A builder of injection moulding presses sells 150 to 250 t machines to trade moulders, who run them day and night with few people. Operators still reach in for mouldings and runners, which makes the cycle uneven and keeps the guard opening. The builder wants a five-axis traverse take-out robot to ship with each press. It stands on the fixed platen, enters the open mould from above, and has one arm for the moulding and one for the runner. It carries both out beside the press, drops the runner, turns the moulding from upright to face down and sets it on a conveyor.

It works indoors inside a fence, in warm air with some oil mist. Moulders' fitters mount and service it with hand tools. The press may close only when both arms are up or the robot is outside. Neither parked arm may come down if power or air fails.

The maker is a machine and sheet-metal shop. It can tumble small pieces, but has no machine for deburring large sheets.

| Need | Target or limit |
|---|---|
| Volume | 400 a year |
| Moulding with its tool | 5 kg, centred up to 50 mm off the tool face |
| Runner | 0.3 kg |
| Traverse | at least 1,300 mm |
| Fore-and-aft travel, each arm | at least 400 mm |
| Vertical travel, each arm | at least 750 mm |
| Reach below platen top | at least 600 mm |
| In and out of the mould | 1.6 s at most |
| Repeatability at the tool | 0.2 mm |
| Height above platen top | 1,450 mm at most |
| Length along the traverse | 3,100 mm at most |
| Mass | 300 kg at most |
| Platen | EUROMAP 18 adapter: six M16, three columns 140 mm apart, two rows 80 mm apart |
| Tool | four M6 on a 50 mm square, two 6 mm dowels |
| Press signals; stopping | EUROMAP 67; IEC 60204-1, category 1 |
| Supply | 230 V, 16 A, single phase; air 5 to 6 bar |

## Design

**What 1.6 seconds asks for**

The time in the mould sets the loads. I plan 0.45 s down, 0.22 s to kick 100 mm, 0.1 s to grip, then the same moves back: 1.44 s. With smooth moves of 820 mm, the tip of an arm sees about 20 m/s² and the kick about 10 m/s². Everything that hangs from the arms has to be light. What stands still may be heavy and stiff.

**An arm that fits under the ceiling**

The upper guide of a one-piece arm would end about 700 mm above the platen. Raised, the arm must stand its whole 750 mm stroke above that. That makes 1,450 mm before any stop or cable loop, which is the entire limit. So each arm has two stages that move together, 425 mm each on the main arm and 450 mm on the runner arm. The cable loops then top out at 1,300 mm.

A second motor on each first stage could drive the second stage. On the runner arm, motor, brake and reducer would add about 3.5 kg to what I accelerate, and another power cable. A belt round two idlers on the first stage does the job instead. One run is clamped to the slide and the other to the second stage, so the tip moves at twice the speed.

The first stage is lifted by a belt fixed at both its ends. The slide's motor pulls on a loop of that belt led by two rollers and an idler. I estimate the main first stage at 7.5 kg, and the second with wrist and load at 11 kg. Lifting takes 7.5 × (10 + 9.8) + 2 × 11 × (20 + 9.8) ≈ 800 N. A 750 W servo of 2.39 N m, a 5:1 reducer and a 30-tooth pulley of 23.9 mm radius give 476 N continuously and 1,190 N at peak. The belt is tensioned to 950 N. The lighter runner arm needs about 310 N, and a 400 W motor gives it 630 N at peak.

**Two slides on one kick beam**

Both arms run fore and aft on the same pair of size 15 rails. Separate beams would free each arm from the other, but would hang a second beam from the carriage. Sharing means that the arm centres stay at least 190 mm apart, and each arm gets its 500 mm only when the other has moved aside.

The kick motors could ride on the slides. I stand them on the carriage, behind the beam's root, which keeps 3 kg of motor and reducer off each slide. Their belts run at two heights round idlers on one pin at the beam's far end. A kick motor gives 316 N, and 790 N at peak. The main slide, about 36 kg loaded, needs 36 × 10 = 360 N.

The kick beam is a 75 × 135 mm closed 6063 extrusion. With the main arm 830 mm out, 36 kg bends it 353 × 830³ / (3 × 69,000 × 5.9 × 10⁶) ≈ 0.17 mm there.

**Carrying it beyond the press**

About 110 kg travels along the traverse, with much of it hanging in front of the beam. With the arms out, that is roughly 550 N m of twist. A closed steel tube, 152.4 × 101.6 × 6.35 mm, twists 550,000 × 600 / (80,000 × 10.2 × 10⁶) = 0.4 mrad over its free 600 mm. The same wall as an open section would twist some 250 times as much.

The 600 mm is free length because the pedestal's top reaches 855 mm along the beam. Held only at the foot, the beam would overhang nearly 1,300 mm and sag 0.7 mm instead of 0.07 mm.

The two size 20 traverse rails lie 104 mm apart. The twist puts 550 / 0.104 / 2 ≈ 2.6 kN on each long block, rated 28.1 kN. The 750 W traverse motor, with a 40-tooth pulley, gives 357 N and 890 N at peak. Moving 1 m in 1.2 s needs about 375 N at its hardest.

The drives could ride on the carriage and save cables, but their cabinet weighs about 22 kg. It hangs still at the root end of the beam.

**Turning the moulding, gripping the runner**

The wrist has only two positions, so an air cylinder does what a sixth servo would do with more weight and cable. The worst moment is the lift with the face upright: 5 × 29.8 × 0.116 m = 17.3 N m, and the flap adds about 0.6. The 50 mm cylinder pulls 880 N at 5 bar on a lever of 22.6 mm, so it holds 19.9 N m. Shock absorbers end the swing, and screwing them in or out sets the face plumb and level.

The runner jaws bite with about 30 N each. Lifting 0.3 kg takes 0.3 × 29.8 = 9 N.

**How the pieces are made**

- Pedestal and beam are S235 plate, tube and bar, welded and stress relieved. The rails lie on welded pads that are milled afterwards, since a raw tube is neither flat nor straight enough.
- Kick beam and first stages are extrusions. At 400 beams and 800 stages a year, dies pay back in saved milling. Rail faces carry 2 mm of stock, of which a strip remains as the rail's shoulder.
- Second stages are plain aluminium tube with 6.35 mm walls. Holes in the far wall let the key through to the guide screws.
- Carriage plate, slide plates, drive mounts, wrist cheeks and flap are milled 6061. These need bores and seats that lie true to one another.
- Covers are folded sheet: steel over carriage and slides, 5052 aluminium on the arms and wrist. Sheets too large to tumble are brushed by hand. Edges stay sharp if that is skipped, so each sheet's are checked before it is painted or plated.
- Studs, pins and rollers are turned. The rollers are 60 mm across, the least that the belt's steel cords may be bent back round.

I buy servos, reducers, guides, belts, chains, pneumatics, drives and controllers. Two circuit boards, one in the cabinet and one on the carriage, are made for this robot.

**Cables, stops and falling arms**

Cables leave the cabinet's floor, pass behind the beam and run through a chain to the carriage, another to each slide and another to each second stage. A board on the carriage collects the switches, so one control cable serves them all.

The arm-up and zone switches are normally open, so a broken lead reads as "not clear". A stop first brakes the axes, then removes torque 0.5 s later.

The main lift's brake holds 2.4 × 5 / 0.0239 = 503 N at the belt, against about 290 N of weight. A spring-driven pin also catches the raised first stage when air is lost. The runner arm has its brake alone, 272 N against about 130 N.

The wrist has no brake, and without air an upright moulding would swing face down. Pilot-operated check valves at the wrist's valve, on the carriage, shut the air in when the supply fails. At rest the load and flap need 5 × 9.8 × 0.116 + 0.2 = 5.9 N m, which 1.5 bar still holds. A button beside them, under the hood, bleeds the wrist for the fitter. Check valves on the cylinder would hold after a torn hose too, but need a tee and a pilot hose where the wrist has little room.

**Building and servicing**

The beam is bolted to the pedestal through holes in its top, then both are reamed together for two dowels. Rails and blocks follow. Kick beam and drives are built onto the carriage plate on the bench, and the carriage goes on as a unit. Slides, arms, wrist, cabinet, chains and covers come last. Every belt is tightened with a screw at its clamped ends, so no motor has to shift. Hood lid, slide covers and arm covers come off with a hexagon key. Lifting eyes, which the fitters need to set the robot on the platen, aren't in the model yet.

**Check against the brief**

- Payload: to be tested with 5 kg and the air supply at 5 bar. The wrist holds 19.9 N m at 5 bar against about 18, which is a thin margin. If it slips, the lift must start more gently. Runner: met, 2 × 30 N of bite holds 9 N from a friction of 0.15.
- Traverse: met, 1,500 mm between the buffers and about 1,470 mm between the limit switches.
- Fore and aft: met, 500 mm each, with the other arm aside.
- Vertical: met, 850 and 900 mm.
- Reach below platen top: met. The tool centre reaches 695 mm, the runner jaws more than 700 mm.
- In and out: 1.44 s by calculation, to be tested.
- Repeatability: to be tested. Eight arcminutes of play in a reducer is 0.07 mm along the traverse and, doubled by the telescope, 0.11 mm at an arm's tip.
- Height: met, 1,300 mm. Length: met, 2,790 mm.
- Mass: met by estimate. Robots of this class weigh about 240 kg. Adding up the pieces of this one gives nearer 264 kg, so it must be weighed.
- Platen and tool: met, six holes at 140 × 80 mm; four M6 on 50 mm and two 6 mm dowel holes. Press signals: the socket is drawn, its contact list is still to be written.
- Supply: not shown. Motors of 2,700 W and 150 W at 24 V lie under 230 × 16 = 3,680 VA, but losses and power factor must be added.
- Warm air and oil mist: open. The cabinet's fan draws through bare slots, which need a filter and then a heat sum.
- Day-and-night running: belts, guides, reducers and chains still need a life sum.
- The stopping sequence and the interlock that holds the mould open are to be tested.
- Parked arms on loss of power or air: met by calculation, to be tested.
- Volume: the processes suit 400 a year, but the shop hours must still be added up. Brushing large sheets isn't costed.

Two weak spots stay open. With the main slide fully out, its cable loop stands about 150 mm beyond the kick beam's cap; the builder must say whether that space is free. A torn wrist hose would let an upright moulding swing face down, so room must be found for check valves on the cylinder.

Two needs are missed: arms that stay up when a belt breaks, and stops that take a crash. The model that follows has neither remedy and can't be released until both are worked out.

- A broken lift belt would drop the runner arm, or the main arm while air draws its pin back, and a broken doubling belt would drop either second stage, because the pin holds only the main first stage. A pin must lock each raised second stage to its slide whenever the fence gate or the press's guard is open; through the doubling belt it holds the first stage too. It has to reach the second stage past the lift's cable chain and draw back clear of it. The runner arm's kick chain is full, so the hose and switch lead of its pin need a wider one.
- The rubber buffers take a creeping overrun, not a crash. Every axis needs end absorbers sized for full speed; their stroke comes off the spare travel. With the motors at 3,000 rpm they must take 110 × 2² / 2 = 220 J on the traverse, 36 × 1.2² / 2 = 26 J on the main kick and (7.5 × 1.5² + 11 × 3²) / 2 ≈ 58 J on the main lift, and the motor's push besides. Their size, their place and the strength of the stops behind them are still to be found.

design.py (build123d, millimetres) builds the pieces and their assembly, and ends with product, the parts list, where each made piece names the folder of its shop programs. Its other words: bodies: what moves as one, the first standing still; joins: how the copies of a body hold; joints: a tree, each at 0 in the pose drawn; stops: copies that meet at the end of a range; loops: pins that close a linkage; couples: gears, screws, belts and cables; cables: drawn only; order: each copy with the way it comes from, and how far; show: about six seconds of the product at work; stands: false if it is held, hung or bolted down; mounted: what a wall, door or bench holds; edge: stands at a table's edge; yearly: how many are made in a year; spec: the ratings, loads, sizes and flows of such a product; drives: what moves each axis; tools: tool points with their payload; tolerances: datums, sizes and fits that matter, by piece. Part 1 of 5:

FILE: design.py
"""Five-axis traverse take-out robot for injection moulding, with telescopic product and runner arms."""

import math
from collections import defaultdict
from contextlib import contextmanager
from typing import NamedTuple

from build123d import *


X, Y, Z = Vector(1, 0, 0), Vector(0, 1, 0), Vector(0, 0, 1)
PITCH = {3: 0.5, 4: 0.7, 5: 0.8, 6: 1, 8: 1.25, 10: 1.5, 12: 1.75}
CLEARANCE = {3: 3.4, 4: 4.5, 5: 5.5, 6: 6.6, 8: 9, 10: 11, 12: 13.5}
COUNTERBORE = {4: 8.2, 5: 9.5, 6: 11, 8: 15, 10: 18}
HEAD = {3: 5.5, 4: 7, 5: 8.5, 6: 10, 8: 13, 10: 16, 12: 18}
HEX_KEY = {3: 2.5, 4: 3, 5: 4, 6: 5, 8: 6, 10: 8, 12: 10}
BUTTON_KEY = {4: 2.5, 5: 3, 6: 4, 8: 5}


def at(point, z=Z, x=None):
    """A place from its origin and its z and x directions."""
    return Location(Plane(point, x_dir=x if x is not None else Y if abs(z.X) > 0.5 else X, z_dir=z))


def grid(xs, ys, zs):
    xs, ys, zs = (v if isinstance(v, (tuple, list)) else (v,) for v in (xs, ys, zs))
    return [(x, y, z) for x in xs for y in ys for z in zs]


def pair(half, middle=0):
    return middle - half, middle + half


class Screws(NamedTuple):
    """A pattern of screws: each seat lies under a head and points out of the work; grip is what they pass before their thread."""
    d: int
    length: int
    grip: float
    seats: list
    kind: str = "Cap"

    def on(self, *places):
        return self._replace(seats=[place * seat for place in places for seat in self.seats])

    def seen_from(self, place):
        return self.on(place.inverse())


def cap(d, length, grip, out, points):
    return Screws(d, length, grip, [at(p, out) for p in points])


def button(d, length, grip, out, points):
    return Screws(d, length, grip, [at(p, out) for p in points], "Button")


# ---------------------------------------------------------------- sheet and bought units

SKIN, SHEET, STRIP = 1.52, 1.9, 4.76  # covers; trays and brackets; flat straps
CLINCH_HOLE = 5.4  # for a self-clinching nut M4
BEND_R = 2
RELIEF = 5  # a flange ends this far short of a corner
LEAD_IN = 0.5
EDGE_BREAK = 0.3  # on cut edges of what is too large to tumble, by deburring brushes or a chamfer mill
PRESS, SLIP = 0.01, 0.01  # interference of standing outer rings and dowels (an m6 dowel brings as much again); play of inner rings, g6


class Guide(NamedTuple):
    """Profile rail and block, ISO 12090-1."""
    size: int
    rail_high: float
    sink: float
    screw: int
    high: float
    wide: float
    long: float
    steel: float
    along: float
    across: float
    tapped: float
    kind: str
    kilonewtons: float
    grams: int

    def rail_screws(self, length, screw_long=16):
        count = (length - 20) // RAIL_PITCH + 1
        return cap(self.screw, screw_long, self.rail_high - self.sink, Z, grid([(k - (count - 1) / 2) * RAIL_PITCH for k in range(count)], 0, self.rail_high - self.sink))

    def block_screws(self, length, grip):
        return cap(self.screw, length, grip, Z, grid(pair(self.along / 2), pair(self.across / 2), self.high + grip))


RAIL_PITCH = 60
GUIDE_20 = Guide(20, 17.5, 8.5, 5, 30, 44, 77.5, 50.5, 36, 32, 6, "standard", 17.8, 300)
LONG_GUIDE = Guide(20, 17.5, 8.5, 5, 30, 44, 98, 78, 50, 32, 6, "long, with caged balls", 28.1, 460)  # for the kick beam's tilting moment
GUIDE_15 = Guide(15, 15, 5.3, 4, 28, 34, 61.4, 39.4, 26, 26, 5, "standard", 11.4, 180)


class Servo(NamedTuple):
    """Frame sizes of a servo motor and its planetary reducer. Origin: the reducer's output face, the shaft along +z."""
    frame: int
    body: int
    reducer_long: int
    motor_pilot: int
    motor_circle: int
    motor_shaft: int
    motor_screw: int
    pilot: int
    circle: int
    screw: int
    tapped: int
    shaft: int
    shoulder: int
    shaft_long: int
    key: int
    key_long: int
    hub_end: int
    end_thread: int

    def motor_screws(self):
        reach = pair(self.motor_circle / 2 * math.sqrt(0.5))
        return cap(self.motor_screw, 16, MOTOR_FLANGE, -Z, grid(reach, reach, -self.reducer_long - MOTOR_FLANGE))

    def face_screws(self):
        reach = pair(self.circle / 2 * math.sqrt(0.5))
        return cap(self.screw, 16, MOUNT_WALL, Z, grid(reach, reach, MOUNT_WALL))

    def hub_screw(self):
        return cap(3, 10, 3.75, Y, grid(self.motor_shaft / 2 + 3.2, 3, 11 - self.reducer_long))

    def end_screw(self):
        """In the shaft's centre hole; its washer clamps the pulley against the shoulder."""
        top = self.hub_end + END_WASHER
        return button(self.end_thread, 20, top - self.shaft_long, Z, grid(0, 0, top))

    def plugs(self, long):
        """Mouths of the power and the encoder plug."""
        return grid(self.frame / 2 + 12, 0, (-self.reducer_long - 30, -self.reducer_long - long + 15))


SERVO_80 = Servo(80, 90, 108, 70, 90, 19, 5, 68, 80, 6, 12, 22, 10, 46, 6, 28, 47, 8)
SERVO_60 = Servo(60, 70, 95, 50, 70, 14, 4, 52, 62, 5, 10, 16, 8, 36, 5, 22, 42, 5)
MOTOR_FLANGE, MOUNT_WALL, REDUCTION, SHAFT_STEP, END_WASHER = 8, 7, 5, 6, 3
TRAVERSE_MOTOR, KICK_MOTOR, MAIN_MOTOR, RUNNER_MOTOR = 125, 110, 212, 150  # lengths behind the flange's face
ENCODER_LONG, BRAKE_LONG = 26, 44

# HTD 5M belts (ISO 13050)
TOOTH_PITCH, TOOTH_HIGH, BELT_BACK, PITCH_LINE = 5, 2.1, 1.7, 0.57
TRAVERSE_TEETH, LIFT_TEETH, KICK_TEETH = 40, 30, 24
DRIVE_BELT, KICK_BELT = 25, 20  # widths of traverse and lift belts, and of kick and doubling belts
# Each belt is tensioned to its working pull: traverse and main lift to 950 N, kicks and runner lift to 650 N, doubling belts to 400 N.


def pitch_radius(teeth):
    return teeth * TOOTH_PITCH / (2 * math.pi)


class Axle(NamedTuple):
    """A stud, and the two bearings with a sleeve between them that a wheel runs on."""
    name: str
    bearing: int
    size: tuple
    seat: float  # in the aluminium wheel, JS7; the outer rings turn with it and sit tight, so the bearings have C3 clearance
    span: float  # over both bearings
    sleeve: tuple  # outside and bore; like the stud's collar it touches the inner rings only
    shoulder: float  # in the wheel, between the outer rings
    out: float  # the belt's middle above the face that carries the stud
    flats: float
    flats_high: float
    thread: int
    thread_long: int

    def studs(self, points, way):
        return Screws(self.thread, self.thread_long, 0, [at(p, way) for p in points])


IDLER = Axle("Idler", 6901, (12, 24, 6), 23.98, 25, (15, 12.2), 21, 25.5, 19.05, 7, 10, 15)
ROLLER = Axle("Roller", 6003, (17, 35, 10), 34.975, 28, (22, 17.5), 32, 20, 25.4, 5, 12, 18)
IDLER_R = pitch_radius(KICK_TEETH)
ROLLER_D, ROLLER_WIDE = 60, 30  # the least that steel cords may be bent back round
WRIST_BEARING = (12, 28, 8)  # 6001
CLIP_GROOVE, CLIP_SLOT, CLIP_END, END_PLAY = {12: 11.5, 17: 16.2}, 1.1, 3, 0.1  # DIN 471
NECK_LONG, NECK_DEEP = 2.5, 1.2  # a stud's thread relief
PULLEY_OUT = MOUNT_WALL + ROLLER.out

ANCHOR_LONG, ANCHOR_WIDE, ANCHOR_HIGH, ANCHOR_TEETH, ANCHOR_CAP = 62, 48, 10, 7, 4.76
ANCHOR_GRIP = ANCHOR_TEETH * TOOTH_PITCH
ANCHOR_WASHER = (15, 5.3, 1)  # ISO 7093
ANCHOR_SCREWS = cap(5, 20, ANCHOR_HIGH + ANCHOR_WASHER[2], Z, grid(49, pair(11), ANCHOR_HIGH + ANCHOR_WASHER[2]))
ANCHOR_CAP_AT = Pos(0, 0, ANCHOR_HIGH + BELT_BACK)
ANCHOR_CAP_SCREWS = cap(5, 16, ANCHOR_CAP + BELT_BACK, Z, grid(pair(10, ANCHOR_GRIP / 2), pair(17.2), ANCHOR_CAP))
ROLLER_UP = ANCHOR_HIGH + BELT_BACK + ROLLER_D / 2
CLAMP_LONG, CLAMP_WIDE, CLAMP_THICK, CLAMP_HOLES = 30, 35, 6, 13.8
DRAW_GAP, DRAW_THICK, DRAW_HOLE, DRAW_SLOT = 4, 16, 10, (9, 5)  # a screw draws the two ends of a belt together


def clamp_screws(length, grip):
    """Origin: the belt's toothed side, its back toward +z."""
    return cap(4, length, grip, Z, grid(0, pair(CLAMP_HOLES), grip))


def jack_screw(gap, wall):
    return cap(5, 25, gap + wall, X, grid(ANCHOR_LONG + gap + wall, 0, ANCHOR_HIGH / 2))


STOP_THICK, STOP_WIDE, STOP_HIGH, BUFFER = 12, 30, 26, 15
STOP_SCREWS = cap(4, 25, 19, Z, grid(0, pair(9), 19))
STOP_BUFFER = at((STOP_THICK / 2, 0, 19), X)
SENSOR_LONG, SENSOR_GAP = 45, 2  # M12 x 1 barrel, IEC 60947-5-2
PANEL_HOLE = 22.5  # IEC 60947-5-1
G_EIGHTH, G_QUARTER = 9.73, 13.16  # ISO 228


class Fitting(NamedTuple):
    """A straight push-in fitting."""
    thread: float
    pitch: float
    long: float
    flats: float
    body: float
    high: float


FEED_FITTING, GRIP_FITTING, LOCK_FITTING = Fitting(G_QUARTER, 1.337, 7, 17, 16.8, 24), Fitting(G_EIGHTH, 0.907, 6, 13, 9.8, 16.7), Fitting(5, 0.8, 4, 10, 9.8, 16.7)


class BoardSize(NamedTuple):
    long: int
    wide: int
    between: tuple = ()  # posts between the corners

    def holes(self, z=0):
        return grid((*pair(self.long / 2 - 5), *self.between), pair(self.wide / 2 - 5), z)

    def screws(self):
        return cap(3, 6, BOARD_THICK, Z, self.holes(BOARD_THICK))


class ChainSize(NamedTuple):
    name: str
    pitch: int
    high: int
    wide: int
    cheek: float
    holes: int

    def screws(self, length=6):
        """Through the floor of an end link."""
        return button(4, length, CHAIN_BAR, Z, grid(self.pitch / 2, pair(self.holes), CHAIN_BAR - self.high / 2))


WIDE_CHAIN, SLIM_CHAIN = ChainSize("Wide", 50, 35, 90, 3, 24), ChainSize("Slim", 40, 22, 40, 2, 7)
CHAIN_BAR, CHAIN_BEND, CHAIN_BACKLASH = 2, 36, 5

# ---------------------------------------------------------------- pedestal and beam (origin: middle of the foot's front edge)

BEAM_Z, BEAM_WIDE, BEAM_HIGH, BEAM_WALL, BEAM_CORNER = 365, 152.4, 101.6, 6.35, 9.5
BEAM_MID, BEAM_TOP = BEAM_WIDE / 2, BEAM_Z + BEAM_HIGH
CABINET_X, ROOT_PLATE = -410, 9.53
BEAM_X = (CABINET_X + ROOT_PLATE, 2034)
FOOT_X, FOOT_THICK, FOOT_HOLES = (-160, 172), 24, grid((-132, 8, 148), pair(40, BEAM_MID), 0)
TOP_X, TOP_THICK = (-205, 855), 14.5  # foot and top are faced after welding
SIDE_THICK, SIDE_INSET, WEB_THICK = 7.94, 3, 4.76
UNDER_TOP = BEAM_Z - TOP_THICK
INSIDE = BEAM_WIDE - 2 * (SIDE_INSET + SIDE_THICK)
KNEE, TAPER, NOSE_X = (176, 114), 18, 850
SIDE_OUTLINE = [(-158, 6), (168, 6), (*KNEE, 30), (NOSE_X, KNEE[1] + (NOSE_X - KNEE[0]) * math.tan(math.radians(TAPER)), 12), (NOSE_X, UNDER_TOP), (-200, UNDER_TOP)]
WEB_X = (-105, 118)
SOFFIT_X = (WEB_X[1] + WEB_THICK, 822)
SOFFIT_LONG = (SOFFIT_X[1] - SOFFIT_X[0] - WEB_THICK * math.sin(math.radians(TAPER))) / math.cos(math.radians(TAPER))
SOFFIT_AT = Pos(SOFFIT_X[0] + WEB_THICK * math.sin(math.radians(TAPER)), BEAM_MID, 100) * Rot(0, -TAPER, 0)
TIP_HIGH = 24
BONDING_SCREW = cap(8, 8, 0, -Y, grid(152, SIDE_INSET, 32))
BEAM_SCREWS = cap(12, 20, BEAM_WALL, Z, grid((-165, 60, 420, 720), pair(25, BEAM_MID), BEAM_Z + BEAM_WALL))
BEAM_DOWELS = grid((-60, 620), BEAM_MID, BEAM_Z - 12)  # drilled and reamed through beam and pedestal once they are bolted together
PAD_BAR, PAD_SEAT, PAD_SHOULDER, PAD_EDGE = (25.4, 9.525), 4.5, 3, 2  # the rails lie on bars that are welded to the tube and milled afterwards
SEAT_Z = BEAM_TOP + PAD_SEAT
TRAVERSE_RAIL, RAIL_END, RAIL_Y = 2240, 1966, pair(52, BEAM_MID)
TRAVERSE_RAILS = [at((RAIL_END - TRAVERSE_RAIL / 2, y, SEAT_Z), Z, way) for y, way in zip(RAIL_Y, (X, -X))]
TRAVERSE_RAIL_SCREWS = LONG_GUIDE.rail_screws(TRAVERSE_RAIL, 20)
KEEPER_LONG, PAD_LONG = 16, TRAVERSE_RAIL + 33
KEEPERS = [Pos(x, 0, 0) for x in pair((PAD_LONG - KEEPER_LONG) / 2)]  # at the ends of each rail
KEEPER_SCREW = cap(5, 20, 10, Z, grid(0, 0, 10))
TRAVERSE_RANGE = (-100, 1400)
BELT_Y, BELT_X = 63, (-290, 1850)
BEAM_ANCHORS = [at((BELT_X[0], BELT_Y, BEAM_TOP), Z, -X), at((BELT_X[1], BELT_Y, BEAM_TOP))]
JACK_GAP = 5
JACKS = [place * Pos(ANCHOR_LONG + JACK_GAP + STOP_THICK / 2, 0, 0) for place in BEAM_ANCHORS]
JACK_SCREWS = cap(5, 20, 12, Z, grid(0, pair(12), 12))
BEAM_CAP_X, BEAM_CAP_DEEP = 2040, 55
BEAM_CAP_AT = at((BEAM_CAP_X, BEAM_MID, BEAM_Z + BEAM_HIGH / 2), -X, -Y)
BEAM_CAP_SCREWS = [button(5, 8, SKIN, Y * s, grid(pair(25), s * (BEAM_HIGH / 2 + SKIN), 32)) for s in (1, -1)]
TRAY_LONG, TRAY_WIDE, TRAY_HIGH = 1060, 148, 72
TRAYS = [Pos(902, BEAM_WIDE, 327), Pos(-170, BEAM_WIDE, 367)]  # the second carries the cables behind the beam
TRAY_SCREWS = button(6, 10, SHEET, Y, grid((40, 367, 693, 1020), SHEET, 60))
SENSOR_X, SENSOR_Y, OVERRUN = 172, (162, 186), 15  # the inner switch: a limit; the outer one: outside the press
FLAG_LONG, ZONE, FLAG_UP, FLAG_SCREW_Z = 44, (700, 1380), (32, 22), BEAM_TOP - 18  # the zone flag passes too low for the inner switch
FLAGS = [Pos(SENSOR_X + end + s * (FLAG_LONG / 2 - OVERRUN), BEAM_WIDE, FLAG_SCREW_Z + FLAG_UP[0]) for end, s in zip(TRAVERSE_RANGE, (-1, 1))]
ZONE_FLAG_AT = Pos(SENSOR_X + sum(ZONE) / 2, BEAM_WIDE, FLAG_SCREW_Z + FLAG_UP[1])
FLAG_SCREWS, ZONE_SCREWS = (button(4, 8, SHEET, Y, grid(pair(half), SHEET, -up)) for half, up in zip((12, 220), FLAG_UP))
REGULATOR_AT = at((250, BEAM_WIDE - SIDE_INSET, 290), Y, -X)
REGULATOR_SCREWS = cap(5, 12, 4, Z, grid(pair(28), 30, 4))
REGULATOR_PORTS = [at((20 * s, 20, 26), X * s) for s in (1, -1)]  # in, out

# ---------------------------------------------------------------- cabinet (origin: lower front corner on the beam's side)

CABINET_AT = Pos(CABINET_X, -20, 248)
CABINET_WIDE, CABINET_DEEP, CABINET_HIGH = 310, 310, 420
CABINET_SEAM = CABINET_DEEP - 25
DOUBLER, DOUBLER_WIDE = 4.76, 130  # welded into the wall that the cabinet hangs by, from floor to roof
CABINET_SCREWS = cap(8, 16, SHEET + DOUBLER, -X, grid(CABINET_X - SHEET - DOUBLER, pair(45, BEAM_MID), pair(28, BEAM_Z + BEAM_HIGH / 2)))
DOOR_SCREWS = [button(4, 6, SHEET, out, grid(x, 15, (48, 198, 372))) for x, out in ((0, X), (-CABINET_WIDE, -X))]
BACKPLATE_GAP, BACKPLATE = 8, 6.35
BACKPLATE_AT = at((-CABINET_WIDE / 2, CABINET_DEEP - SHEET - BACKPLATE_GAP - BACKPLATE, CABINET_HIGH / 2), -Y)
BACKPLATE_SCREWS = cap(5, 16, SHEET + BACKPLATE_GAP, -Z, grid(pair(132), pair(192), -BACKPLATE - BACKPLATE_GAP - SHEET))
# wide, high, deep, and places on the backplate
GEAR = {"Servo drive 750 W": ((55, 140, 150), [(-110, 100), (-49, 100)]), "Servo drive 400 W": ((45, 140, 150), [(7, 100), (58, 100), (109, 100)]),
        "Power supply": ((30, 159, 97), [(-120, -90)]), "Circuit breaker": ((36, 70, 70), [(-84, -45)]), "Mains filter": ((50, 70, 45), [(-39, -45)]),
        "Contactor": ((45, 70, 85), [(11, -45)]), "Safety controller": ((22.5, 99, 114), [(47, -45)]), "Motion controller": ((130, 70, 45), [(-25, -145)])}
BOARD_THICK, STANDOFF = 1.6, 10
RELAY_BOARD, JUNCTION_BOARD = BoardSize(180, 76, (29,)), BoardSize(120, 70)
RELAY_PLUGS = {"24 V": (-72, 31), "Controller": (-30, 31), "Interlock": (12, 31), "Safety": (55, 31), "Drives": (70, 17), "Contactor": (70, 6), "Fence": (70, -5), "Stop": (68, -17),
               "Pendant": (55, -31), "Press": (-5, -31)}
EARTH_SCREWS = cap(5, 6, 0, Z, grid((-110, 20, 50), -192, 0))  # from the mains, to the frame, to the door
FRAME_EARTH = cap(5, 16, SHEET + DOUBLER, -X, grid(CABINET_X - SHEET - DOUBLER, BEAM_MID, BEAM_Z + BEAM_HIGH / 2))  # bonds shell and beam
DOOR_EARTH = button(5, 10, SHEET, -Y, grid(16 - CABINET_WIDE, 0, 198))
RELAY_BOARD_AT = at((100, -85, STANDOFF), Z, Y)
RELAY_BOARD_SCREWS = cap(3, 10, BACKPLATE, -Z, RELAY_BOARD.holes(-STANDOFF - BACKPLATE))
ENTRY_AT = at((-35, 200, 0), -Z, Y)
ENTRY_HOLES = grid([28 * k - 70 for k in range(6)], pair(7), 0)
ENTRY_SCREWS = cap(4, 25, 20, Z, grid(pair(90), 0, 20))
LEFT_WALL = at((-CABINET_WIDE, 0, 0), -X, Z)  # x up the wall, y toward its back
FAN_AT = LEFT_WALL * Pos(330, 85, -SHEET)
FAN_SCREWS = button(4, 16, SHEET, Z, grid(pair(35.75), pair(35.75), SHEET))
STOP_BUTTON_AT, MAINS_AT, SWITCH_AT, PENDANT_AT = (LEFT_WALL * Pos(up, 70, 0) for up in (240, 45, 110, 175))
SWITCH_PLATE, SWITCH_DEEP = 5, 29.6
SWITCH_SCREWS = button(4, 16, SWITCH_PLATE + SHEET, Z, grid(pair(18), pair(18), SWITCH_PLATE))
PRESS_SOCKET_AT, FENCE_AT = (LEFT_WALL * Pos(up, 140, 0) for up in (110, 200))
PRESS_SOCKET_SCREWS = button(4, 8, 4, Z, grid(pair(46), pair(21), 4))  # Han 32 A bulkhead housing, EUROMAP 67
RESISTOR_SIZE, RESISTOR_AT = (60, 165, 30), at((-230, CABINET_DEEP, 290), Y, -X)
RESISTOR_LEAD = RESISTOR_AT * Pos(0, 122, 0)


def gear_screws(size):
    return button(4, 8, 3, Z, grid(0, pair(size[1] / 2 + 6), 3))


# ---------------------------------------------------------------- carriage (origin: front edge of its top face)

CARRIAGE_THICK = 19
DECK = SEAT_Z + LONG_GUIDE.high + CARRIAGE_THICK
HOOD_X, HOOD_Y, HOOD_Z, HOOD_R = (-150, 260), (32, 328), (-18, 337), 30
HOOD_NOTCH = 45  # the arms' cables leave under it
CARRIAGE_X, CARRIAGE_DEEP = (HOOD_X[0] + SKIN, HOOD_X[1] - SKIN), HOOD_Y[1] - SHEET
TRAVERSE_BLOCKS = [Pos(p) for p in grid((-99, 209), RAIL_Y, SEAT_Z - DECK)]
CARRIAGE_SCREWS = LONG_GUIDE.block_screws(16, 11).on(*TRAVERSE_BLOCKS)
BUMPER_LONG, BUMPER_WIDE, BUMPER_HIGH, BUMPER_Y = 56, 18, 30, 96.5
BUMPER_SCREWS = cap(6, 30, 22, Z, grid((-32, -47), 0, 22))
BUMPER_BUFFER = at((0, 0, (DECK - CARRIAGE_THICK - BEAM_TOP) / 2), X)
STRIKERS = [at((x, BUMPER_Y, -CARRIAGE_THICK), -Z, X * s) for x, s in zip(CARRIAGE_X, (-1, 1))]
BUMPERS = [at((x + end + s * BUFFER, BUMPER_Y, BEAM_TOP), Z, X * -s) for x, end, s in zip(CARRIAGE_X, TRAVERSE_RANGE, (-1, 1))]
DRIVE_X, DRIVE_Z, ROLLER_SPREAD, TRAVERSE_MOUNT = 110, 55, 39, 19
TRAVERSE_MOUNT_AT = at((DRIVE_X, BELT_Y + ROLLER.out, DRIVE_Z), -Y)
TRAVERSE_ROLLERS = grid(pair(ROLLER_SPREAD), BEAM_TOP + ROLLER_UP - DECK - DRIVE_Z, 0)
TRAVERSE_SERVO = at((0, 0, -MOUNT_WALL), Z, Y)
EAR_HIGH = 24
TRAVERSE_MOUNT_SCREWS = cap(8, 40, EAR_HIGH, Y, grid(pair(82), EAR_HIGH - DRIVE_Z, -TRAVERSE_MOUNT / 2))
TRAVERSE_SENSORS = [at((SENSOR_X, y, FLAG_SCREW_Z + up + SENSOR_GAP - DECK)) for y, up in zip(SENSOR_Y, FLAG_UP)]
CHAIN_Y, CHAIN_SEAT = 245, -10
HOOD_SCREWS = [button(5, 8, SKIN, X * s, grid(x, (122, 312), -CARRIAGE_THICK / 2)) for x, s in zip(HOOD_X, (-1, 1))]
LID_SCREWS = [button(4, 6, SKIN, Z, grid((-80, 190), HOOD_Y[1] - 14, HOOD_Z[1])), button(4, 8, SHEET, Y, grid((-80, 150), HOOD_Y[1], -CARRIAGE_THICK / 2))]
VENT_Y, VENT_Z, VENT_SLOT = (70, 128, 186), [33 + 12 * k for k in range(7)], (40, 6)
GAUGES = [at((HOOD_X[1], y, 221), X) for y in (60, 106, 152)]
EJECTOR_X = (92, 165)
EJECTORS = [at((x, HOOD_Y[0] + SKIN, 100), Y, -X) for x in EJECTOR_X]
EJECTOR_SCREW = cap(5, 12, SKIN, -Z, grid(0, 0, -SKIN))
VALVES_SIZE, VALVES_AT = (64, 114, 55), Pos(-106, 235, 0)
VALVE_PITCH = 18
VALVE_Y = [VALVE_PITCH * (k - 2.5) for k in range(6)]
JUNCTION_AT = at((HOOD_X[0] + SKIN + STANDOFF, 190, 210), X)
JUNCTION_PLUGS, CONTROL_PLUG, VALVE_PLUG = grid([14 * k - 42 for k in range(7)], pair(28), BOARD_THICK), (-22, 0, BOARD_THICK), (32, 0, BOARD_THICK)
JUNCTION_SCREWS = cap(3, 6, SKIN, -Z, JUNCTION_BOARD.holes(-STANDOFF - SKIN))

KICK_X, KICK_Y, KICK_HIGH, KICK_WALL = (-60, 15), (-968, 110), 135, 6
RECESS_X, RECESS_Z, KICK_ROOM = 8, (32, 103), (-55, 5)
KICK_RAIL, KICK_RAIL_Y, KICK_RAIL_Z = 860, -485, (15, 120)
RAIL_SHOULDER = 2  # the extrusions have so much stock on their rail faces, of which a strip stays as the rail's shoulder
KICK_RAILS = [at((KICK_X[1], KICK_RAIL_Y, z), X) for z in KICK_RAIL_Z]
KICK_BLOCK_Y = (-41, 48)
OUTERMOST, INNERMOST, CLOSEST = -830, -140, 190  # of the arms' centres along the kick beam
STRIKER_Y, STRIKER_BAR = -81, 11.112  # on the slide's back, ahead of its guide blocks
KICK_OVERRUN = STRIKER_BAR / 2 - STRIKER_Y + BUFFER + STOP_THICK / 2
KICK_STOPS = [at((KICK_X[1], y, z), X, way) for y, way in ((OUTERMOST - KICK_OVERRUN, Y), (INNERMOST + KICK_OVERRUN, -Y)) for z in KICK_RAIL_Z]
KICK_AXIS_X, KICK_PIN_Y, KICK_BELT_Z, KICK_PULLEY_Y = -3, -950, (83, 52), (155, 247)
KICK_PIN_AT, PIN_COLLAR, PIN_END = Pos(KICK_AXIS_X, KICK_PIN_Y, KICK_HIGH / 2), (KICK_BELT_Z[0] - KICK_BELT_Z[1] - IDLER.span) / 2, (10, 14)
PIN_SHOULDER = PIN_COLLAR + IDLER.span + END_PLAY + CLIP_END
IDLER_BLOCK, IDLER_LIP, IDLER_BLOCKS = 14, 5, [KICK_PIN_AT, KICK_PIN_AT * Rot(0, 180, 0)]
IDLER_BLOCK_SCREWS = button(4, 12, 3.5, Z, grid(0, (-11, 18), KICK_HIGH / 2 - KICK_WALL + 3.5))
IDLER_SET_SCREW = at((0, 0, PIN_SHOULDER + PIN_END[1] / 2), -Y)
KICK_SERVOS = [at((KICK_AXIS_X, y, z + PULLEY_OUT), -Z) for y, z in zip(KICK_PULLEY_Y, KICK_BELT_Z)]
KICK_SCREWS = cap(10, 25, 8 + KICK_WALL, -Z, grid((-41, -10), (16, 92), -8))
NUT_PLATE = 12.7
KICK_DOWELS = grid(-25, (38, 70), -14)
KICK_MOUNT_SCREWS = cap(8, 25, 10, -Z, [(-47, 135, -10), (-47, 200, -10), (-47, 282, -10), (15, 294, -10)])
KICK_CAP_X, KICK_CAP_DEEP = (KICK_X[0] - 2, 26), 31
KICK_CAP_AT = at((sum(KICK_CAP_X) / 2, KICK_Y[0] - 7, KICK_HIGH / 2), Y)
KICK_CAP_SCREWS = [button(4, 8, SKIN, Y * s, grid((-25, 0), s * (KICK_HIGH / 2 + SKIN), 19)) for s in (1, -1)]
KICK_TRAY_Z, KICK_TRAY_X, KICK_TRAY_Y = -36, (-208, -160, -28), (KICK_CAP_AT.position.Y, -6)
KICK_TRAY_SCREWS = button(5, 8, SHEET, -Z, grid(-12, (-880, -600, -320, -40), -SHEET))

# ---------------------------------------------------------------- slides (origin: back of the plate, on the arm's centre; +y toward the other arm)


class Arm(NamedTuple):
    name: str
    side: int  # the runner arm is the main arm's mirror image
    y: float
    stroke: float  # of each stage
    servo: Servo
    motor_long: float
    belt_z: float
    bracket_z: float
    tube_deep: float
    tube_long: float


MAIN = Arm("Main", 1, -555, 425, SERVO_80, MAIN_MOTOR, KICK_BELT_Z[0], 307, 50.8, 790)
RUNNER = Arm("Runner", -1, -265, 450, SERVO_60, RUNNER_MOTOR, KICK_BELT_Z[1], 145, 25.4, 695)
SLIDE_X, SLIDE_THICK, SLIDE_INNER = KICK_X[1] + GUIDE_15.high, 16, CLOSEST / 2 - BUFFER
COVER_WIDE, COVER_Y, COVER_Z, COVER_KNEE, COVER_SLANT = 134, (-160, -48), (-35, 262), 135, 17
KICK_BLOCKS = [at(p, X) for p in grid(-GUIDE_15.high, KICK_BLOCK_Y, KICK_RAIL_Z)]
KICK_BLOCK_SCREWS = GUIDE_15.block_screws(16, 11.5).on(*KICK_BLOCKS)
LIFT_BLOCKS = [at(p, -X, Z) for p in grid(SLIDE_THICK + GUIDE_20.high, 0, (-2, 145))]
LIFT_BLOCK_SCREWS = GUIDE_20.block_screws(16, 10.5).on(*LIFT_BLOCKS)
LIFT_MOUNT, LIFT_AXIS = 35, (-105, 200)
STAGE_WIDE, STAGE_DEEP, STAGE_LONG = 76, 44, 735
LIFT_MOUNT_FACE = SLIDE_THICK + LIFT_MOUNT
LIFT_SERVO = at((LIFT_MOUNT_FACE - MOUNT_WALL, *LIFT_AXIS), X)
LIFT_ROLLERS = grid(LIFT_MOUNT_FACE, -STAGE_DEEP / 2 - ROLLER_UP, (26, 120))
LIFT_IDLER = (LIFT_MOUNT_FACE, -122, 141)  # leads the belt past the upper roller
LIFT_STUDS = [*LIFT_ROLLERS, LIFT_IDLER]
LIFT_MOUNT_SCREWS = cap(6, 40, LIFT_MOUNT - 7, X, [(LIFT_MOUNT_FACE - 7, y, z) for y, z in ((-54, 240), (-54, 160), (-112, 100), (-54, 68))])
LIFT_MOUNT_DOWELS = [(SLIDE_THICK - 10, -53, 224), (SLIDE_THICK - 10, -95, 68)]
LUG_GAP, LUG_SLOT, LUG_HEAD_SLOT = 7, (14, 5), (17.5, 8.5)  # the kick belt's take-up
LUG_Y, LUG_BACK = pair((CLAMP_LONG + LUG_GAP) / 2, 46.5), KICK_AXIS_X + IDLER_R - PITCH_LINE + BELT_BACK - SLIDE_X
LUG_SCREWS = clamp_screws(45, 39.5)
STRIKER_AT = at((0, STRIKER_Y, KICK_HIGH / 2), -X, Z)
STRIKER_SCREWS = cap(5, 20, STRIKER_BAR, Z, grid(pair(30), 0, STRIKER_BAR))
DRAW_SCREW_X = -13
ARM_FLAG, ARM_FLAG_D, ARM_FLAG_HIGH = (38, -29.5), 12.7, 28  # a post on the first stage, which its switch sees over the top 5 mm of the lift
SLIDE_SENSORS = [at((0, -KICK_OVERRUN, KICK_RAIL_Z[0]), X), at((ARM_FLAG[0] - ARM_FLAG_D / 2 - SENSOR_GAP, ARM_FLAG[1], -48), -X)]  # kick home, over the steel stop block; arm up
LEAD_HOLE = (-150, 251)
SLIDE_BUFFER = at((SLIDE_THICK / 2, SLIDE_INNER, 160), Y)
LOCK_AT, LOCK_STROKE = at((0, 43, 252), X), 10
LOCK_PORT, LOCK_REED, LOCK_REACH = at((-9, 0, -35), -X), at((0, 10, -29), Y, Z), 44  # the reed switch proves the pin drawn back
LOCK_REED_BAND = 5  # ahead of the switch's middle, clear of the air fitting
LOCK_GUIDE_SCREWS = cap(5, 25, 17, X, grid(SLIDE_THICK + 17, 58, (220, 238)))
COVER_SCREWS = [button(4, 8, SKIN, -Y, grid(SLIDE_THICK / 2, COVER_Y[0], 168)), button(4, 8, SKIN, Z, grid(SLIDE_THICK / 2, (-140, -65), COVER_Z[1])),
                button(4, 8, SKIN, -Y, grid(SLIDE_THICK / 2, 0, -163)).on(Pos(0, COVER_Y[0], COVER_KNEE) * Rot(COVER_SLANT, 0, 0))]
BELT_ARM_AT, BELT_ARM_HIGH, BELT_ARM_Y = Pos(SLIDE_THICK, 0, -22), 25, (-66, -47)
BELT_ARM_SCREWS = cap(6, 25, 9, -X, grid(-9, sum(BELT_ARM_Y) / 2, pair(6.5)))
BRACKET_Y = (-45, 5)
BRACKET_X = {MAIN: -205, RUNNER: -250}


def slide_stops(arm):
    """Up and down."""
    return [at((SLIDE_THICK, 27, STAGE_AT.position.Z + z), X, way) for z, way in ((BUFFER + STOP_THICK / 2, -Z), (STAGE_LONG - BUFFER - arm.stroke - STOP_THICK / 2, Z))]


def kick_clamps(arm):
    return [at((LUG_BACK - BELT_BACK, y, arm.belt_z), X) for y in LUG_Y]


def bracket_screws(arm):
    return cap(5, 12, SHEET, -X, grid(-SHEET, pair(10, sum(BRACKET_Y) / 2), arm.bracket_z - 30 * arm.side))


# ---------------------------------------------------------------- first stage (origin: middle of its lower end)

STAGE_AT = Pos(SLIDE_THICK + GUIDE_20.high + STAGE_WIDE / 2, 0, -70)
STAGE_ROOM = ((-29, 23), (-16, 15))
LIFT_RAIL, TIP_RAIL, TIP_X = 720, 600, 13
LIFT_RAIL_AT = at((-STAGE_WIDE / 2, 0, STAGE_LONG / 2), -X, Z)
TIP_RAIL_AT = at((TIP_X, STAGE_DEEP / 2, 15 + TIP_RAIL / 2), Y, Z)
LIFT_BELT_X = LIFT_MOUNT_FACE + ROLLER.out - STAGE_AT.position.X
ANCHOR_GAP = 6
STAGE_ANCHORS = [at((LIFT_BELT_X, -STAGE_DEEP / 2, z), -Y, way) for z, way in ((ANCHOR_GAP + ANCHOR_LONG, -Z), (STAGE_LONG - ANCHOR_GAP - ANCHOR_LONG, Z))]
DOUBLING_Z = (25, 710)
DOUBLING_STUDS = grid(STAGE_WIDE / 2, 0, DOUBLING_Z)
DOUBLING_X = STAGE_WIDE / 2 + IDLER.out
END_PLATE, ARM_COVER_X, ARM_COVER_WIDE = 9.53, 88, 80
END_PLATES = [at((0, 0, 0), -Z), at((0, 0, STAGE_LONG))]
END_SCREWS = cap(5, 20, END_PLATE, Z, grid((-33, 33), pair(14), END_PLATE))
END_BUFFER = (-55, 22)
ARM_COVER_SCREWS = button(4, 8, SKIN, Z, grid(58, pair(20), END_PLATE + SKIN))
FLANGE_SCREWS = [button(4, 8, SKIN, Y * s, grid(58, s * ARM_COVER_WIDE / 2, END_PLATE / 2)) for s in (-1, 1)]  # through the cover's wide flange, into the lower and the upper end plate
ARM_FLAG_AT = Pos(ARM_FLAG[0] - STAGE_AT.position.X, ARM_FLAG[1], 0)
ARM_FLAG_SCREW = cap(4, 20, END_PLATE, -Z, grid(0, 0, -END_PLATE))
CATCH_GAP, CATCH_LONG, CATCH_RAMP = 8, 40, 25  # over the lock's pin with the arm up; rising, the ramp pushes a shot pin back
CATCH_AT = at((-25, STAGE_DEEP / 2, LOCK_AT.position.Z - STAGE_AT.position.Z + 5 + CATCH_GAP), Y, Z)
CATCH_SCREWS = cap(5, 25, 18, Z, grid((8, 24), 0, 18))
CARRIER_THICK, CARRIER_LONG, CARRIER_CLAMPS = 9.53, 150, pair((CLAMP_LONG + DRAW_GAP) / 2, 100)
DOUBLING_RUN = IDLER_R + 0.4
CARRIER_AT = at((STAGE_AT.position.X + DOUBLING_X, -DOUBLING_RUN, BELT_ARM_AT.position.Z), -Y, Z)  # on the slide
CARRIER_SCREWS = cap(5, 25, 16.5, Z, grid(0, pair(6), BELT_BACK + CARRIER_THICK + 16.5))
DOUBLING_SCREWS, DRAW_CLAMP_SCREWS = (clamp_screws(length, BELT_BACK + CARRIER_THICK) for length in (16, 20))

# ---------------------------------------------------------------- second stage (origin: top of the face that lies on its blocks)

TUBE_AT = Pos(TIP_X, STAGE_DEEP / 2 + GUIDE_15.high, 615)
TUBE_WIDE, TUBE_WALL = 50.8, 6.35
TIP_BLOCKS = [at(p, Y, Z) for p in grid(0, -GUIDE_15.high, (-35, -115))]
TIP_BLOCK_SCREWS = GUIDE_15.block_screws(10, 5.6).on(*TIP_BLOCKS)
HOSE_Y = 12.7
TIP_BRACKET_AT, TIP_BRACKET_LEG, TIP_BRACKET_HIGH = Pos(TUBE_WIDE / 2, 0, -28), 6, 36
TIP_BRACKET_SCREWS = cap(5, 12, TIP_BRACKET_LEG, X, grid(TIP_BRACKET_LEG, HOSE_Y, pair(11)))
TIP_CLAMP = at((DOUBLING_X - TIP_X - TUBE_WIDE / 2, DOUBLING_RUN - TUBE_AT.position.Y, 0), Y, Z)
STRAP_AT = at((-TUBE_WIDE / 2, HOSE_Y, 0), -X, Z)
STRAP_SCREWS = button(5, 10, STRIP, Z, grid((-10, -35), 0, STRIP))
STRAP_HOLES_UP = 38
LIFT_CHAIN_SPAN, LIFT_CHAIN_FOOT = 140, 195
POST_LONG = LIFT_CHAIN_SPAN - SLIM_CHAIN.high - (STAGE_AT.position.X + TIP_X - TUBE_WIDE / 2)
POST_AT = at((0, TUBE_AT.position.Y + HOSE_Y, LIFT_CHAIN_FOOT), -X, Z)  # on the slide
POST_SCREWS = cap(4, 60, POST_LONG + CHAIN_BAR, Z, grid(0, pair(SLIM_CHAIN.holes), POST_LONG + CHAIN_BAR))
HOSE_EXIT, HOSE_HOLE = {MAIN: -645, RUNNER: -668}, {MAIN: 30, RUNNER: 11.5}

# ---------------------------------------------------------------- wrist (origin: the middle of its pin)

WRIST_AT = Pos(0, -10, -900)
CHEEK_THICK, FLAP_WIDE, FLAP_PLATE, FLAP_HEEL = 12.7, 50, 15, 14
TOOL_FACE, TOOL_SIZE, TOOL_HOLES, TOOL_DROP = -66, 80, 50, -10  # 5 ahead of the cover; four M6 on a 50 square and two dowel holes
WRIST_BORE, WRIST_STROKE, STROKE_SPARE = 50, 50, 1.5  # the flap meets its stops before the piston meets its covers
LINK_LONG, LINK_THICK, LINK_BUSH, ROD_Y = 40, 12.7, (10, 8.03, 12), -25
CRANK_PIN = (0, STROKE_SPARE - WRIST_STROKE / 2, WRIST_STROKE / 2 - STROKE_SPARE)
ROD_PIN = (0, ROD_Y, CRANK_PIN[2] + math.sqrt(LINK_LONG ** 2 - (ROD_Y - CRANK_PIN[1]) ** 2))
SEAT_TOP, SEAT_THICK, SEAT_Y = -WRIST_AT.position.Z - MAIN.tube_long, 20, (-58, MAIN.tube_deep - WRIST_AT.position.Y)
CHEEK_OUT = TUBE_WIDE / 2 + CHEEK_THICK
STOP_PLATE_Y, ABSORBER_ARM, ABSORBER_LONG = (25, 40), 33, 52
ABSORBER_THREAD, ABSORBER_PITCH = 14, 1.5
ABSORBERS = [at((15 * s, FLAP_HEEL, ABSORBER_ARM * s), Y) for s in (1, -1)]  # screwed in or out, they set the tool face plumb and level
CHEEK_SCREWS = [cap(6, 16, 6, X, grid(TUBE_WIDE / 2 + 6, (26, 50), SEAT_TOP - SEAT_THICK / 2)), cap(6, 12, 6, X, grid(TUBE_WIDE / 2 + 6, 35, (122, 150))),
                cap(6, 16, 6, X, grid(TUBE_WIDE / 2 + 6, sum(STOP_PLATE_Y) / 2, pair(14)))]  # into seat, tube and stop plate
WRIST_CYLINDER_AT, WRIST_CYLINDER_SIZE = at((0, ROD_Y, SEAT_TOP), -Z), (65.5, 45 + WRIST_STROKE)  # ISO 21287
WRIST_CYLINDER_SCREWS = cap(8, 25, 11, Z, grid(pair(23.25), pair(23.25), 11))
WRIST_ROD_THREAD = (8 + STROKE_SPARE, 30 + STROKE_SPARE)
CLEVIS_REACH, FORK_REACH = 30, 28  # from the pin to the rod's lock nut
WRIST_PORTS = [at((WRIST_CYLINDER_SIZE[0] / 2, 0, z), X, -Z) for z in (-8.2, 8.2 - WRIST_CYLINDER_SIZE[1])]
WRIST_REEDS = [at((WRIST_CYLINDER_SIZE[0] / 2 - 5, y, z), X, -Z) for y, z in ((-13, -22), (13, -72))]
FLOW_OUTLET = (23, 0, 16)
STAY_Z, STAY_Y = 230, (-38, -WRIST_AT.position.Y)
STAY_SCREWS = cap(5, 25, 20, -Y, grid(pair(14), STAY_Y[1] - 20, STAY_Z))
WRIST_COVER_Y, WRIST_COVER_Z = (-61, -15), (32, 73, 248)
WRIST_COVER_SCREWS = [button(4, 8, SKIN, X * s, grid(s * (CHEEK_OUT + SKIN), -28, z)) for z in (81, STAY_Z) for s in (1, -1)]
SHELF_AT = Pos(TUBE_WIDE / 2, MAIN.tube_deep / 2, -712)  # on the second stage
SHELF_SCREWS = button(4, 8, SHEET, X, grid(SHEET, pair(12.5), 18))
COUPLINGS = grid(26, (-25, 0, 25), SHEET)

# ---------------------------------------------------------------- runner gripper (origin: between its jaws' pins)

GRIPPER_AT = Pos(0, 15, -858)
GRIPPER_WIDE, GRIPPER_DEEP, GRIPPER_Z = 44, 30, (-8, 60)
JAW_PIVOT, JAW_THICK, JAW_LONG, GRIP_STROKE = 15, 8, 36, 10
JAW_PITCH, JAW_ROWS, JAW_COLUMNS, JAW_GROOVE = 3, 4, 7, 1.3  # crossed 90 degree grooves leave pointed teeth that bite the sprue
JAW_SLANT, JAW_NECK = 5, -20  # the toothed faces stand parallel on a 6 mm sprue
JAW_LAP, JAW_SLOT, JAW_SLOT_END = (-5.5, -0.1), 4.1, -12.5  # the x and y at which the lever is halved; its fork, for a 4 mm pin
GRIP_CYLINDER_AT = at((0, 0, GRIPPER_Z[1]), -Z)
GRIP_PORTS, GRIP_REED = [at((12.5, 0, z), X) for z in (-8, -70)], at((10.7, 0, -39), X, -Z)
GRIPPER_PLATE = 6.35
GRIPPER_SCREWS = cap(5, 12, GRIPPER_PLATE, -Y, grid(pair(16), -GRIPPER_DEEP / 2 - GRIPPER_PLATE, (26, 48)))
GRIPPER_PLATE_SCREWS = cap(5, 12, GRIPPER_PLATE, -Y, grid(pair(14), -GRIPPER_DEEP / 2 - GRIPPER_PLATE, (173, 203)))

# ---------------------------------------------------------------- cable chains


class Chain(NamedTuple):
    """A chain leaves its fixed pin along start's x, bends toward start's z and comes back to a pin at (reach, span)."""
    size: ChainSize
    links: int
    start: Location
    reach: float
    span: float
    floors: tuple = (1, 1)  # each end link's floor faces out of the loop (1) or into it (-1)
    camber: float = 0

    def headings(self, moved=0):
        """Each link's direction when the moving end has gone so far along x."""
        def shape(first, step):
            return [min(max((k - first) * step, 0), 180 + self.camber) for k in range(self.links)]

        def miss(first, step):
            turns = [math.radians(h) for h in shape(first, step)]
            return self.size.pitch * sum(map(math.cos, turns)) - self.reach - moved, self.size.pitch * sum(map(math.sin, turns)) - self.span

        step = math.degrees(2 * self.size.pitch / self.span)
        first = ((self.reach + moved) / self.size.pitch + self.links - 180 / step - 1) / 2
        for _ in range(8):
            x, z = miss(first, step)
            (a, c), (b, d) = (((p - x) / 1e-5, (q - z) / 1e-5) for p, q in (miss(first + 1e-5, step), miss(first, step + 1e-5)))
            first, step = first - (d * x - b * z) / (a * d - b * c), step - (a * z - c * x) / (a * d - b * c)
        return shape(first, step)

    def places(self):
        """The fixed end link, the links, the moving end link."""
        x, z, found = -self.size.pitch, 0, []
        for heading in [0, *self.headings(), 180]:
            found.append(self.start * Pos(x, 0, z) * Rot(0, -heading, 0))
            x, z = x + self.size.pitch * math.cos(math.radians(heading)), z + self.size.pitch * math.sin(math.radians(heading))
        return found

    def ends(self):
        return [self.places()[k] * Rot(90 - 90 * floor, 0, 0) for k, floor in zip((0, -1), self.floors)]


def kick_chain(arm, size, links, x, fixed_y):
    moving_y = arm.y + arm.side * sum(BRACKET_Y) / 2 - size.pitch / 2
    return Chain(size, links, at((x, fixed_y, KICK_TRAY_Z + size.high / 2), Z, -Y), fixed_y - moving_y, arm.bracket_z - KICK_TRAY_Z - size.high)


TRAY_FLOOR = TRAYS[0].position.Z + SHEET
TRAVERSE_CHAIN = Chain(WIDE_CHAIN, 27, Pos(1105, CHAIN_Y, TRAY_FLOOR + WIDE_CHAIN.high / 2), 265 - 1105, DECK + CHAIN_SEAT - TRAY_FLOOR, floors=(1, -1), camber=1.3)
CARRIAGE_CHAIN_END = Pos(0, 0, -DECK) * TRAVERSE_CHAIN.ends()[1]
KICK_CHAINS = {MAIN: kick_chain(MAIN, WIDE_CHAIN, 17, -113, -660), RUNNER: kick_chain(RUNNER, SLIM_CHAIN, 15, -185, -425)}
LIFT_CHAIN_PIN = LIFT_CHAIN_FOOT + SLIM_CHAIN.pitch / 2
LIFT_CHAIN = Chain(SLIM_CHAIN, 20, at((-POST_LONG - SLIM_CHAIN.high / 2, POST_AT.position.Y, LIFT_CHAIN_PIN), X, Z),
                   (STAGE_AT * TUBE_AT).position.Z + STRAP_HOLES_UP - LIFT_CHAIN_FOOT, LIFT_CHAIN_SPAN, floors=(-1, -1))

# ---------------------------------------------------------------- features


def outline(points):
    """A sketch through corners (x, y) or rounded corners (x, y, radius)."""
    if sum(a[0] * b[1] - a[1] * b[0] for a, b in zip(points, [*points[1:], points[0]])) < 0:
        points = points[::-1]
    with BuildSketch(mode=Mode.PRIVATE) as sketch:
        Polygon(*[p[:2] for p in points], align=None)
        for x, y, radius in (p for p in points if len(p) == 3):
            fillet(sketch.vertices().sort_by_distance((x, y, 0))[0], radius)
    return sketch.sketch


def oblong(xs, ys, radius=0):
    return outline([(x, y, radius) if radius else (x, y) for x, y in ((xs[0], ys[0]), (xs[1], ys[0]), (xs[1], ys[1]), (xs[0], ys[1]))])


def folded(points, thick, radius=BEND_R):
    """The section of a sheet that has one face on this line and its thickness to the left."""
    corners = [Vector(p) for p in points]
    ways = [(b - a).normalized() for a, b in zip(corners, corners[1:])]
    near, far = [], []
    for corner, before, after in zip(corners, [ways[0], *ways], [*ways, ways[-1]]):
        other = corner + Z.cross(before + after) * (thick / (1 + before.dot(after)))
        turn = before.cross(after).Z
        radii = ((), ()) if abs(turn) < 1e-9 else ((radius + thick,), (radius,)) if turn > 0 else ((radius,), (radius + thick,))
        near.append((corner.X, corner.Y, *radii[0]))
        far.append((other.X, other.Y, *radii[1]))
    return outline(near + far[::-1])


def along_x(sketch, span, mode=Mode.ADD):
    """Extrudes a sketch drawn in y and z."""
    extrude(Plane.YZ.offset(span[0]) * sketch, span[1] - span[0], dir=X, mode=mode)


def along_y(sketch, span, mode=Mode.ADD):
    """Extrudes a sketch drawn in x and z."""
    extrude(Plane.XZ.offset(-span[0]) * sketch, span[1] - span[0], dir=Y, mode=mode)


def along_z(sketch, span, mode=Mode.ADD):
    """Extrudes a sketch drawn in x and y."""
    extrude(Plane.XY.offset(span[0]) * sketch, span[1] - span[0], dir=Z, mode=mode)


def block(xs, ys, zs, mode=Mode.ADD):
    with Locations((sum(xs) / 2, sum(ys) / 2, sum(zs) / 2)):
        Box(abs(xs[1] - xs[0]), abs(ys[1] - ys[0]), abs(zs[1] - zs[0]), mode=mode)


def boss(d, span, *places, mode=Mode.ADD):
    """Cylinders along each place's z."""
    with Locations(*[place * Pos(0, 0, sum(span) / 2) for place in places or [Pos()]]):
        Cylinder(d / 2, abs(span[1] - span[0]), mode=mode)


def bore(d, span, *places):
    boss(d, span, *places, mode=Mode.SUBTRACT)


def slot(long, wide, span, *places):
    with BuildSketch(mode=Mode.PRIVATE) as sketch:
        SlotOverall(long, wide)
    extrude([place * Pos(0, 0, span[0]) * sketch.face() for place in places], span[1] - span[0], mode=Mode.SUBTRACT)


def hexagon(flats, span, mode=Mode.ADD):
    with BuildSketch(mode=Mode.PRIVATE) as sketch:
        RegularPolygon(flats / 2, 6, major_radius=False)
    along_z(sketch.sketch, span, mode)


def turned(points, mode=Mode.ADD):
    """Revolves corners (radius, z) about z."""
    revolve(Plane.XZ * outline(points), Axis.Z, mode=mode)


def lead_in(d, *mouths):
    with Locations(*[mouth * Pos(0, 0, -LEAD_IN / 2) for mouth in mouths]):
        Cone(d / 2, d / 2 + LEAD_IN, LEAD_IN, mode=Mode.SUBTRACT)


def clear(*patterns, sunk=0):
    """Clearance holes, counterbored if the heads are sunk."""
    for screws in patterns:
        bore(CLEARANCE[screws.d], (-screws.grip, 0), *screws.seats)
        if sunk:
            bore(COUNTERBORE[screws.d], (0, sunk), *screws.seats)


def tap(*patterns, through=0):
    """Tapped holes: through a wall so thick, or blind with the tap drill running on."""
    for screws in patterns:
        pitch, end = PITCH[screws.d], screws.grip + through if through else screws.length + 1.5
        bore(screws.d, (-end, -screws.grip), *screws.seats)
        if not through:
            bore(round(screws.d - pitch + 0.01, 1), (-end - 3 * pitch, -end), *screws.seats)

def clinch_holes(*patterns):
    """In a sheet, for the nuts that take these screws."""
    for screws in patterns:
        bore(CLINCH_HOLE, (-screws.grip - SHEET, -screws.grip), *screws.seats)


def break_edges(thick, size):
    """Chamfers a sheet's outline and openings on both faces; round holes stay square for their nuts and heads. Size 0 leaves it as cut."""
    def across(line):
        return math.isclose(line.length, thick, abs_tol=1e-5)

    if size:
        cuts = [cut for cut in faces() if any(map(across, cut.edges()))]
        chamfer([line for cut in cuts for line in cut.edges() if not (across(line) or line.is_closed)], size)


def stud(d, length, *seats):
    return Screws(d, length, 0, list(seats))


def handed(arm):
    if arm.side < 0:
        mirror(about=Plane.XZ, mode=Mode.REPLACE)


def pan(wide, high, deep):
    """A cap with four flanges, its outside on z = 0."""
    w, h = wide / 2, high / 2
    along_y(folded([(-w, deep), (-w, 0), (w, 0), (w, deep)], SKIN), pair(h - RELIEF))
    along_x(folded([(-h, deep), (-h, 0), (h, 0), (h, deep)], SKIN), pair(w - RELIEF))
    for s in (1, -1):  # the flanges widen past their bends to close the corners
        block((s * w, s * (w - SKIN)), pair(h - SKIN - 0.4), (RELIEF, deep))
        block(pair(w - SKIN - 0.4), (s * h, s * (h - SKIN)), (RELIEF, deep))


# ---------------------------------------------------------------- pedestal and beam

def make_pedestal_foot(edge_break=EDGE_BREAK):
    with BuildPart() as foot:
        block(FOOT_X, pair(INSIDE / 2, BEAM_MID), (0, FOOT_THICK))
        bore(18, (0, FOOT_THICK), *map(Pos, FOOT_HOLES))  # M16 into the platen's EUROMAP 18 adapter
        break_edges(FOOT_THICK, edge_break)
    return foot.part


def make_pedestal_front(edge_break=EDGE_BREAK):
    with BuildPart() as side:
        along_y(outline(SIDE_OUTLINE), (0, SIDE_THICK))
        tap(BONDING_SCREW.seen_from(Pos(0, SIDE_INSET, 0)), through=SIDE_THICK)
        break_edges(SIDE_THICK, edge_break)
    return side.part


def make_pedestal_back(edge_break=EDGE_BREAK):
    with BuildPart() as side:
        along_y(outline(SIDE_OUTLINE), (0, SIDE_THICK))
        along_y(oblong((-65, 80), (60, 230), 30), (0, SIDE_THICK), Mode.SUBTRACT)  # hand hole to the middle foot bolts
        tap(REGULATOR_SCREWS.on(Pos(0, SIDE_THICK + SIDE_INSET - BEAM_WIDE, 0) * REGULATOR_AT), through=SIDE_THICK)
        break_edges(SIDE_THICK, edge_break)
    return side.part


def make_pedestal_web():
    with BuildPart() as web:
        block((0, WEB_THICK), pair(INSIDE / 2), (0, UNDER_TOP - FOOT_THICK))
        bore(40, (0, WEB_THICK), at((0, 0, 220), X))  # vent
    return web.part


def make_pedestal_soffit():
    with BuildPart() as soffit:
        block((0, SOFFIT_LONG), pair(INSIDE / 2), (0, WEB_THICK))
    return soffit.part


def make_pedestal_tip():
    with BuildPart() as tip:
        block((0, WEB_THICK), pair(INSIDE / 2), (-TIP_HIGH, 0))
        slot(36, 13, (0, WEB_THICK), at((0, 0, -TIP_HIGH / 2), X))
    return tip.part


def make_pedestal_top(edge_break=EDGE_BREAK):
    here = Pos(0, 0, BEAM_Z)
    with BuildPart() as top:
        along_z(oblong(TOP_X, (0, BEAM_WIDE), 3), (-TOP_THICK, 0))
        for xs in ((150, 380), (460, 585)):  # lightening
            along_z(oblong(xs, pair(42, BEAM_MID), 25), (-TOP_THICK, 0), Mode.SUBTRACT)
        tap(BEAM_SCREWS.seen_from(here), through=TOP_THICK)
        bore(8 - PRESS, (-TOP_THICK, 0), *[Pos(x, y, 0) for x, y, _ in BEAM_DOWELS])
        break_edges(TOP_THICK, edge_break)
    return top.part


def make_traverse_beam():
    with BuildPart() as beam:
        along_x(oblong((0, BEAM_WIDE), (0, BEAM_HIGH), BEAM_CORNER), BEAM_X)
        along_x(oblong((BEAM_WALL, BEAM_WIDE - BEAM_WALL), (BEAM_WALL, BEAM_HIGH - BEAM_WALL), BEAM_CORNER - BEAM_WALL), BEAM_X, Mode.SUBTRACT)
        here = Pos(0, 0, BEAM_Z)
        tapped = [TRAVERSE_RAIL_SCREWS.on(*TRAVERSE_RAILS), KEEPER_SCREW.on(*KEEPERS).on(*TRAVERSE_RAILS), ANCHOR_SCREWS.on(*BEAM_ANCHORS), JACK_SCREWS.on(*JACKS),
                  BUMPER_SCREWS.on(*BUMPERS), TRAY_SCREWS.on(*TRAYS), FLAG_SCREWS.on(*FLAGS), ZONE_SCREWS.on(ZONE_FLAG_AT), *[screws.on(BEAM_CAP_AT) for screws in BEAM_CAP_SCREWS]]
        tap(*[screws.seen_from(here) for screws in tapped], through=PAD_SEAT + BEAM_WALL)
        clear(BEAM_SCREWS.seen_from(here))
        dowels = [Pos(x, y, BEAM_WALL) for x, y, _ in BEAM_DOWELS]
        bore(8 - PRESS, (-BEAM_WALL, 0), *dowels)
        bore(22, (BEAM_HIGH / 2, BEAM_HIGH), *BEAM_SCREWS.seen_from(here).seats, *dowels)  # for the key and the reamer
    return beam.part


def make_rail_pad():
    rail = LONG_GUIDE.size / 2
    front, back = -rail - PAD_EDGE, PAD_BAR[0] - rail - PAD_EDGE
    with BuildPart() as pad:
        along_x(outline([(front, -PAD_SEAT), (back, -PAD_SEAT), (back, PAD_SHOULDER), (rail, PAD_SHOULDER), (rail, 0), (front, 0)]), pair(PAD_LONG / 2))
        tap(TRAVERSE_RAIL_SCREWS, KEEPER_SCREW.on(*KEEPERS), through=PAD_SEAT)
    return pad.part


def make_root_plate():
    with BuildPart() as plate:
        along_x(oblong((0, BEAM_WIDE), (0, BEAM_HIGH), BEAM_CORNER), (0, ROOT_PLATE))
        tap(*[screws.seen_from(Pos(CABINET_X, 0, BEAM_Z)) for screws in (CABINET_SCREWS, FRAME_EARTH)], through=ROOT_PLATE)
    return plate.part


def make_beam_end_cap():
    with BuildPart() as end:
        pan(BEAM_WIDE + 2 * SKIN + 1, BEAM_HIGH + 2 * SKIN, BEAM_CAP_DEEP)
        clear(*BEAM_CAP_SCREWS)
    return end.part


def make_rail_keeper():
    with BuildPart() as keeper:
        block(pair(KEEPER_LONG / 2), pair(LONG_GUIDE.size / 2 - 0.2), (0, 19))
        clear(KEEPER_SCREW, sunk=9)
    return keeper.part


def make_cable_tray(edge_break=EDGE_BREAK):
    with BuildPart() as tray:
        along_x(folded([(0, TRAY_HIGH), (0, 0), (TRAY_WIDE, 0), (TRAY_WIDE, 18)], SHEET), (0, TRAY_LONG))
        clear(TRAY_SCREWS)
        clinch_holes(WIDE_CHAIN.screws().on(TRAVERSE_CHAIN.ends()[0]).seen_from(TRAYS[0]))
        break_edges(SHEET, edge_break)
    return tray.part
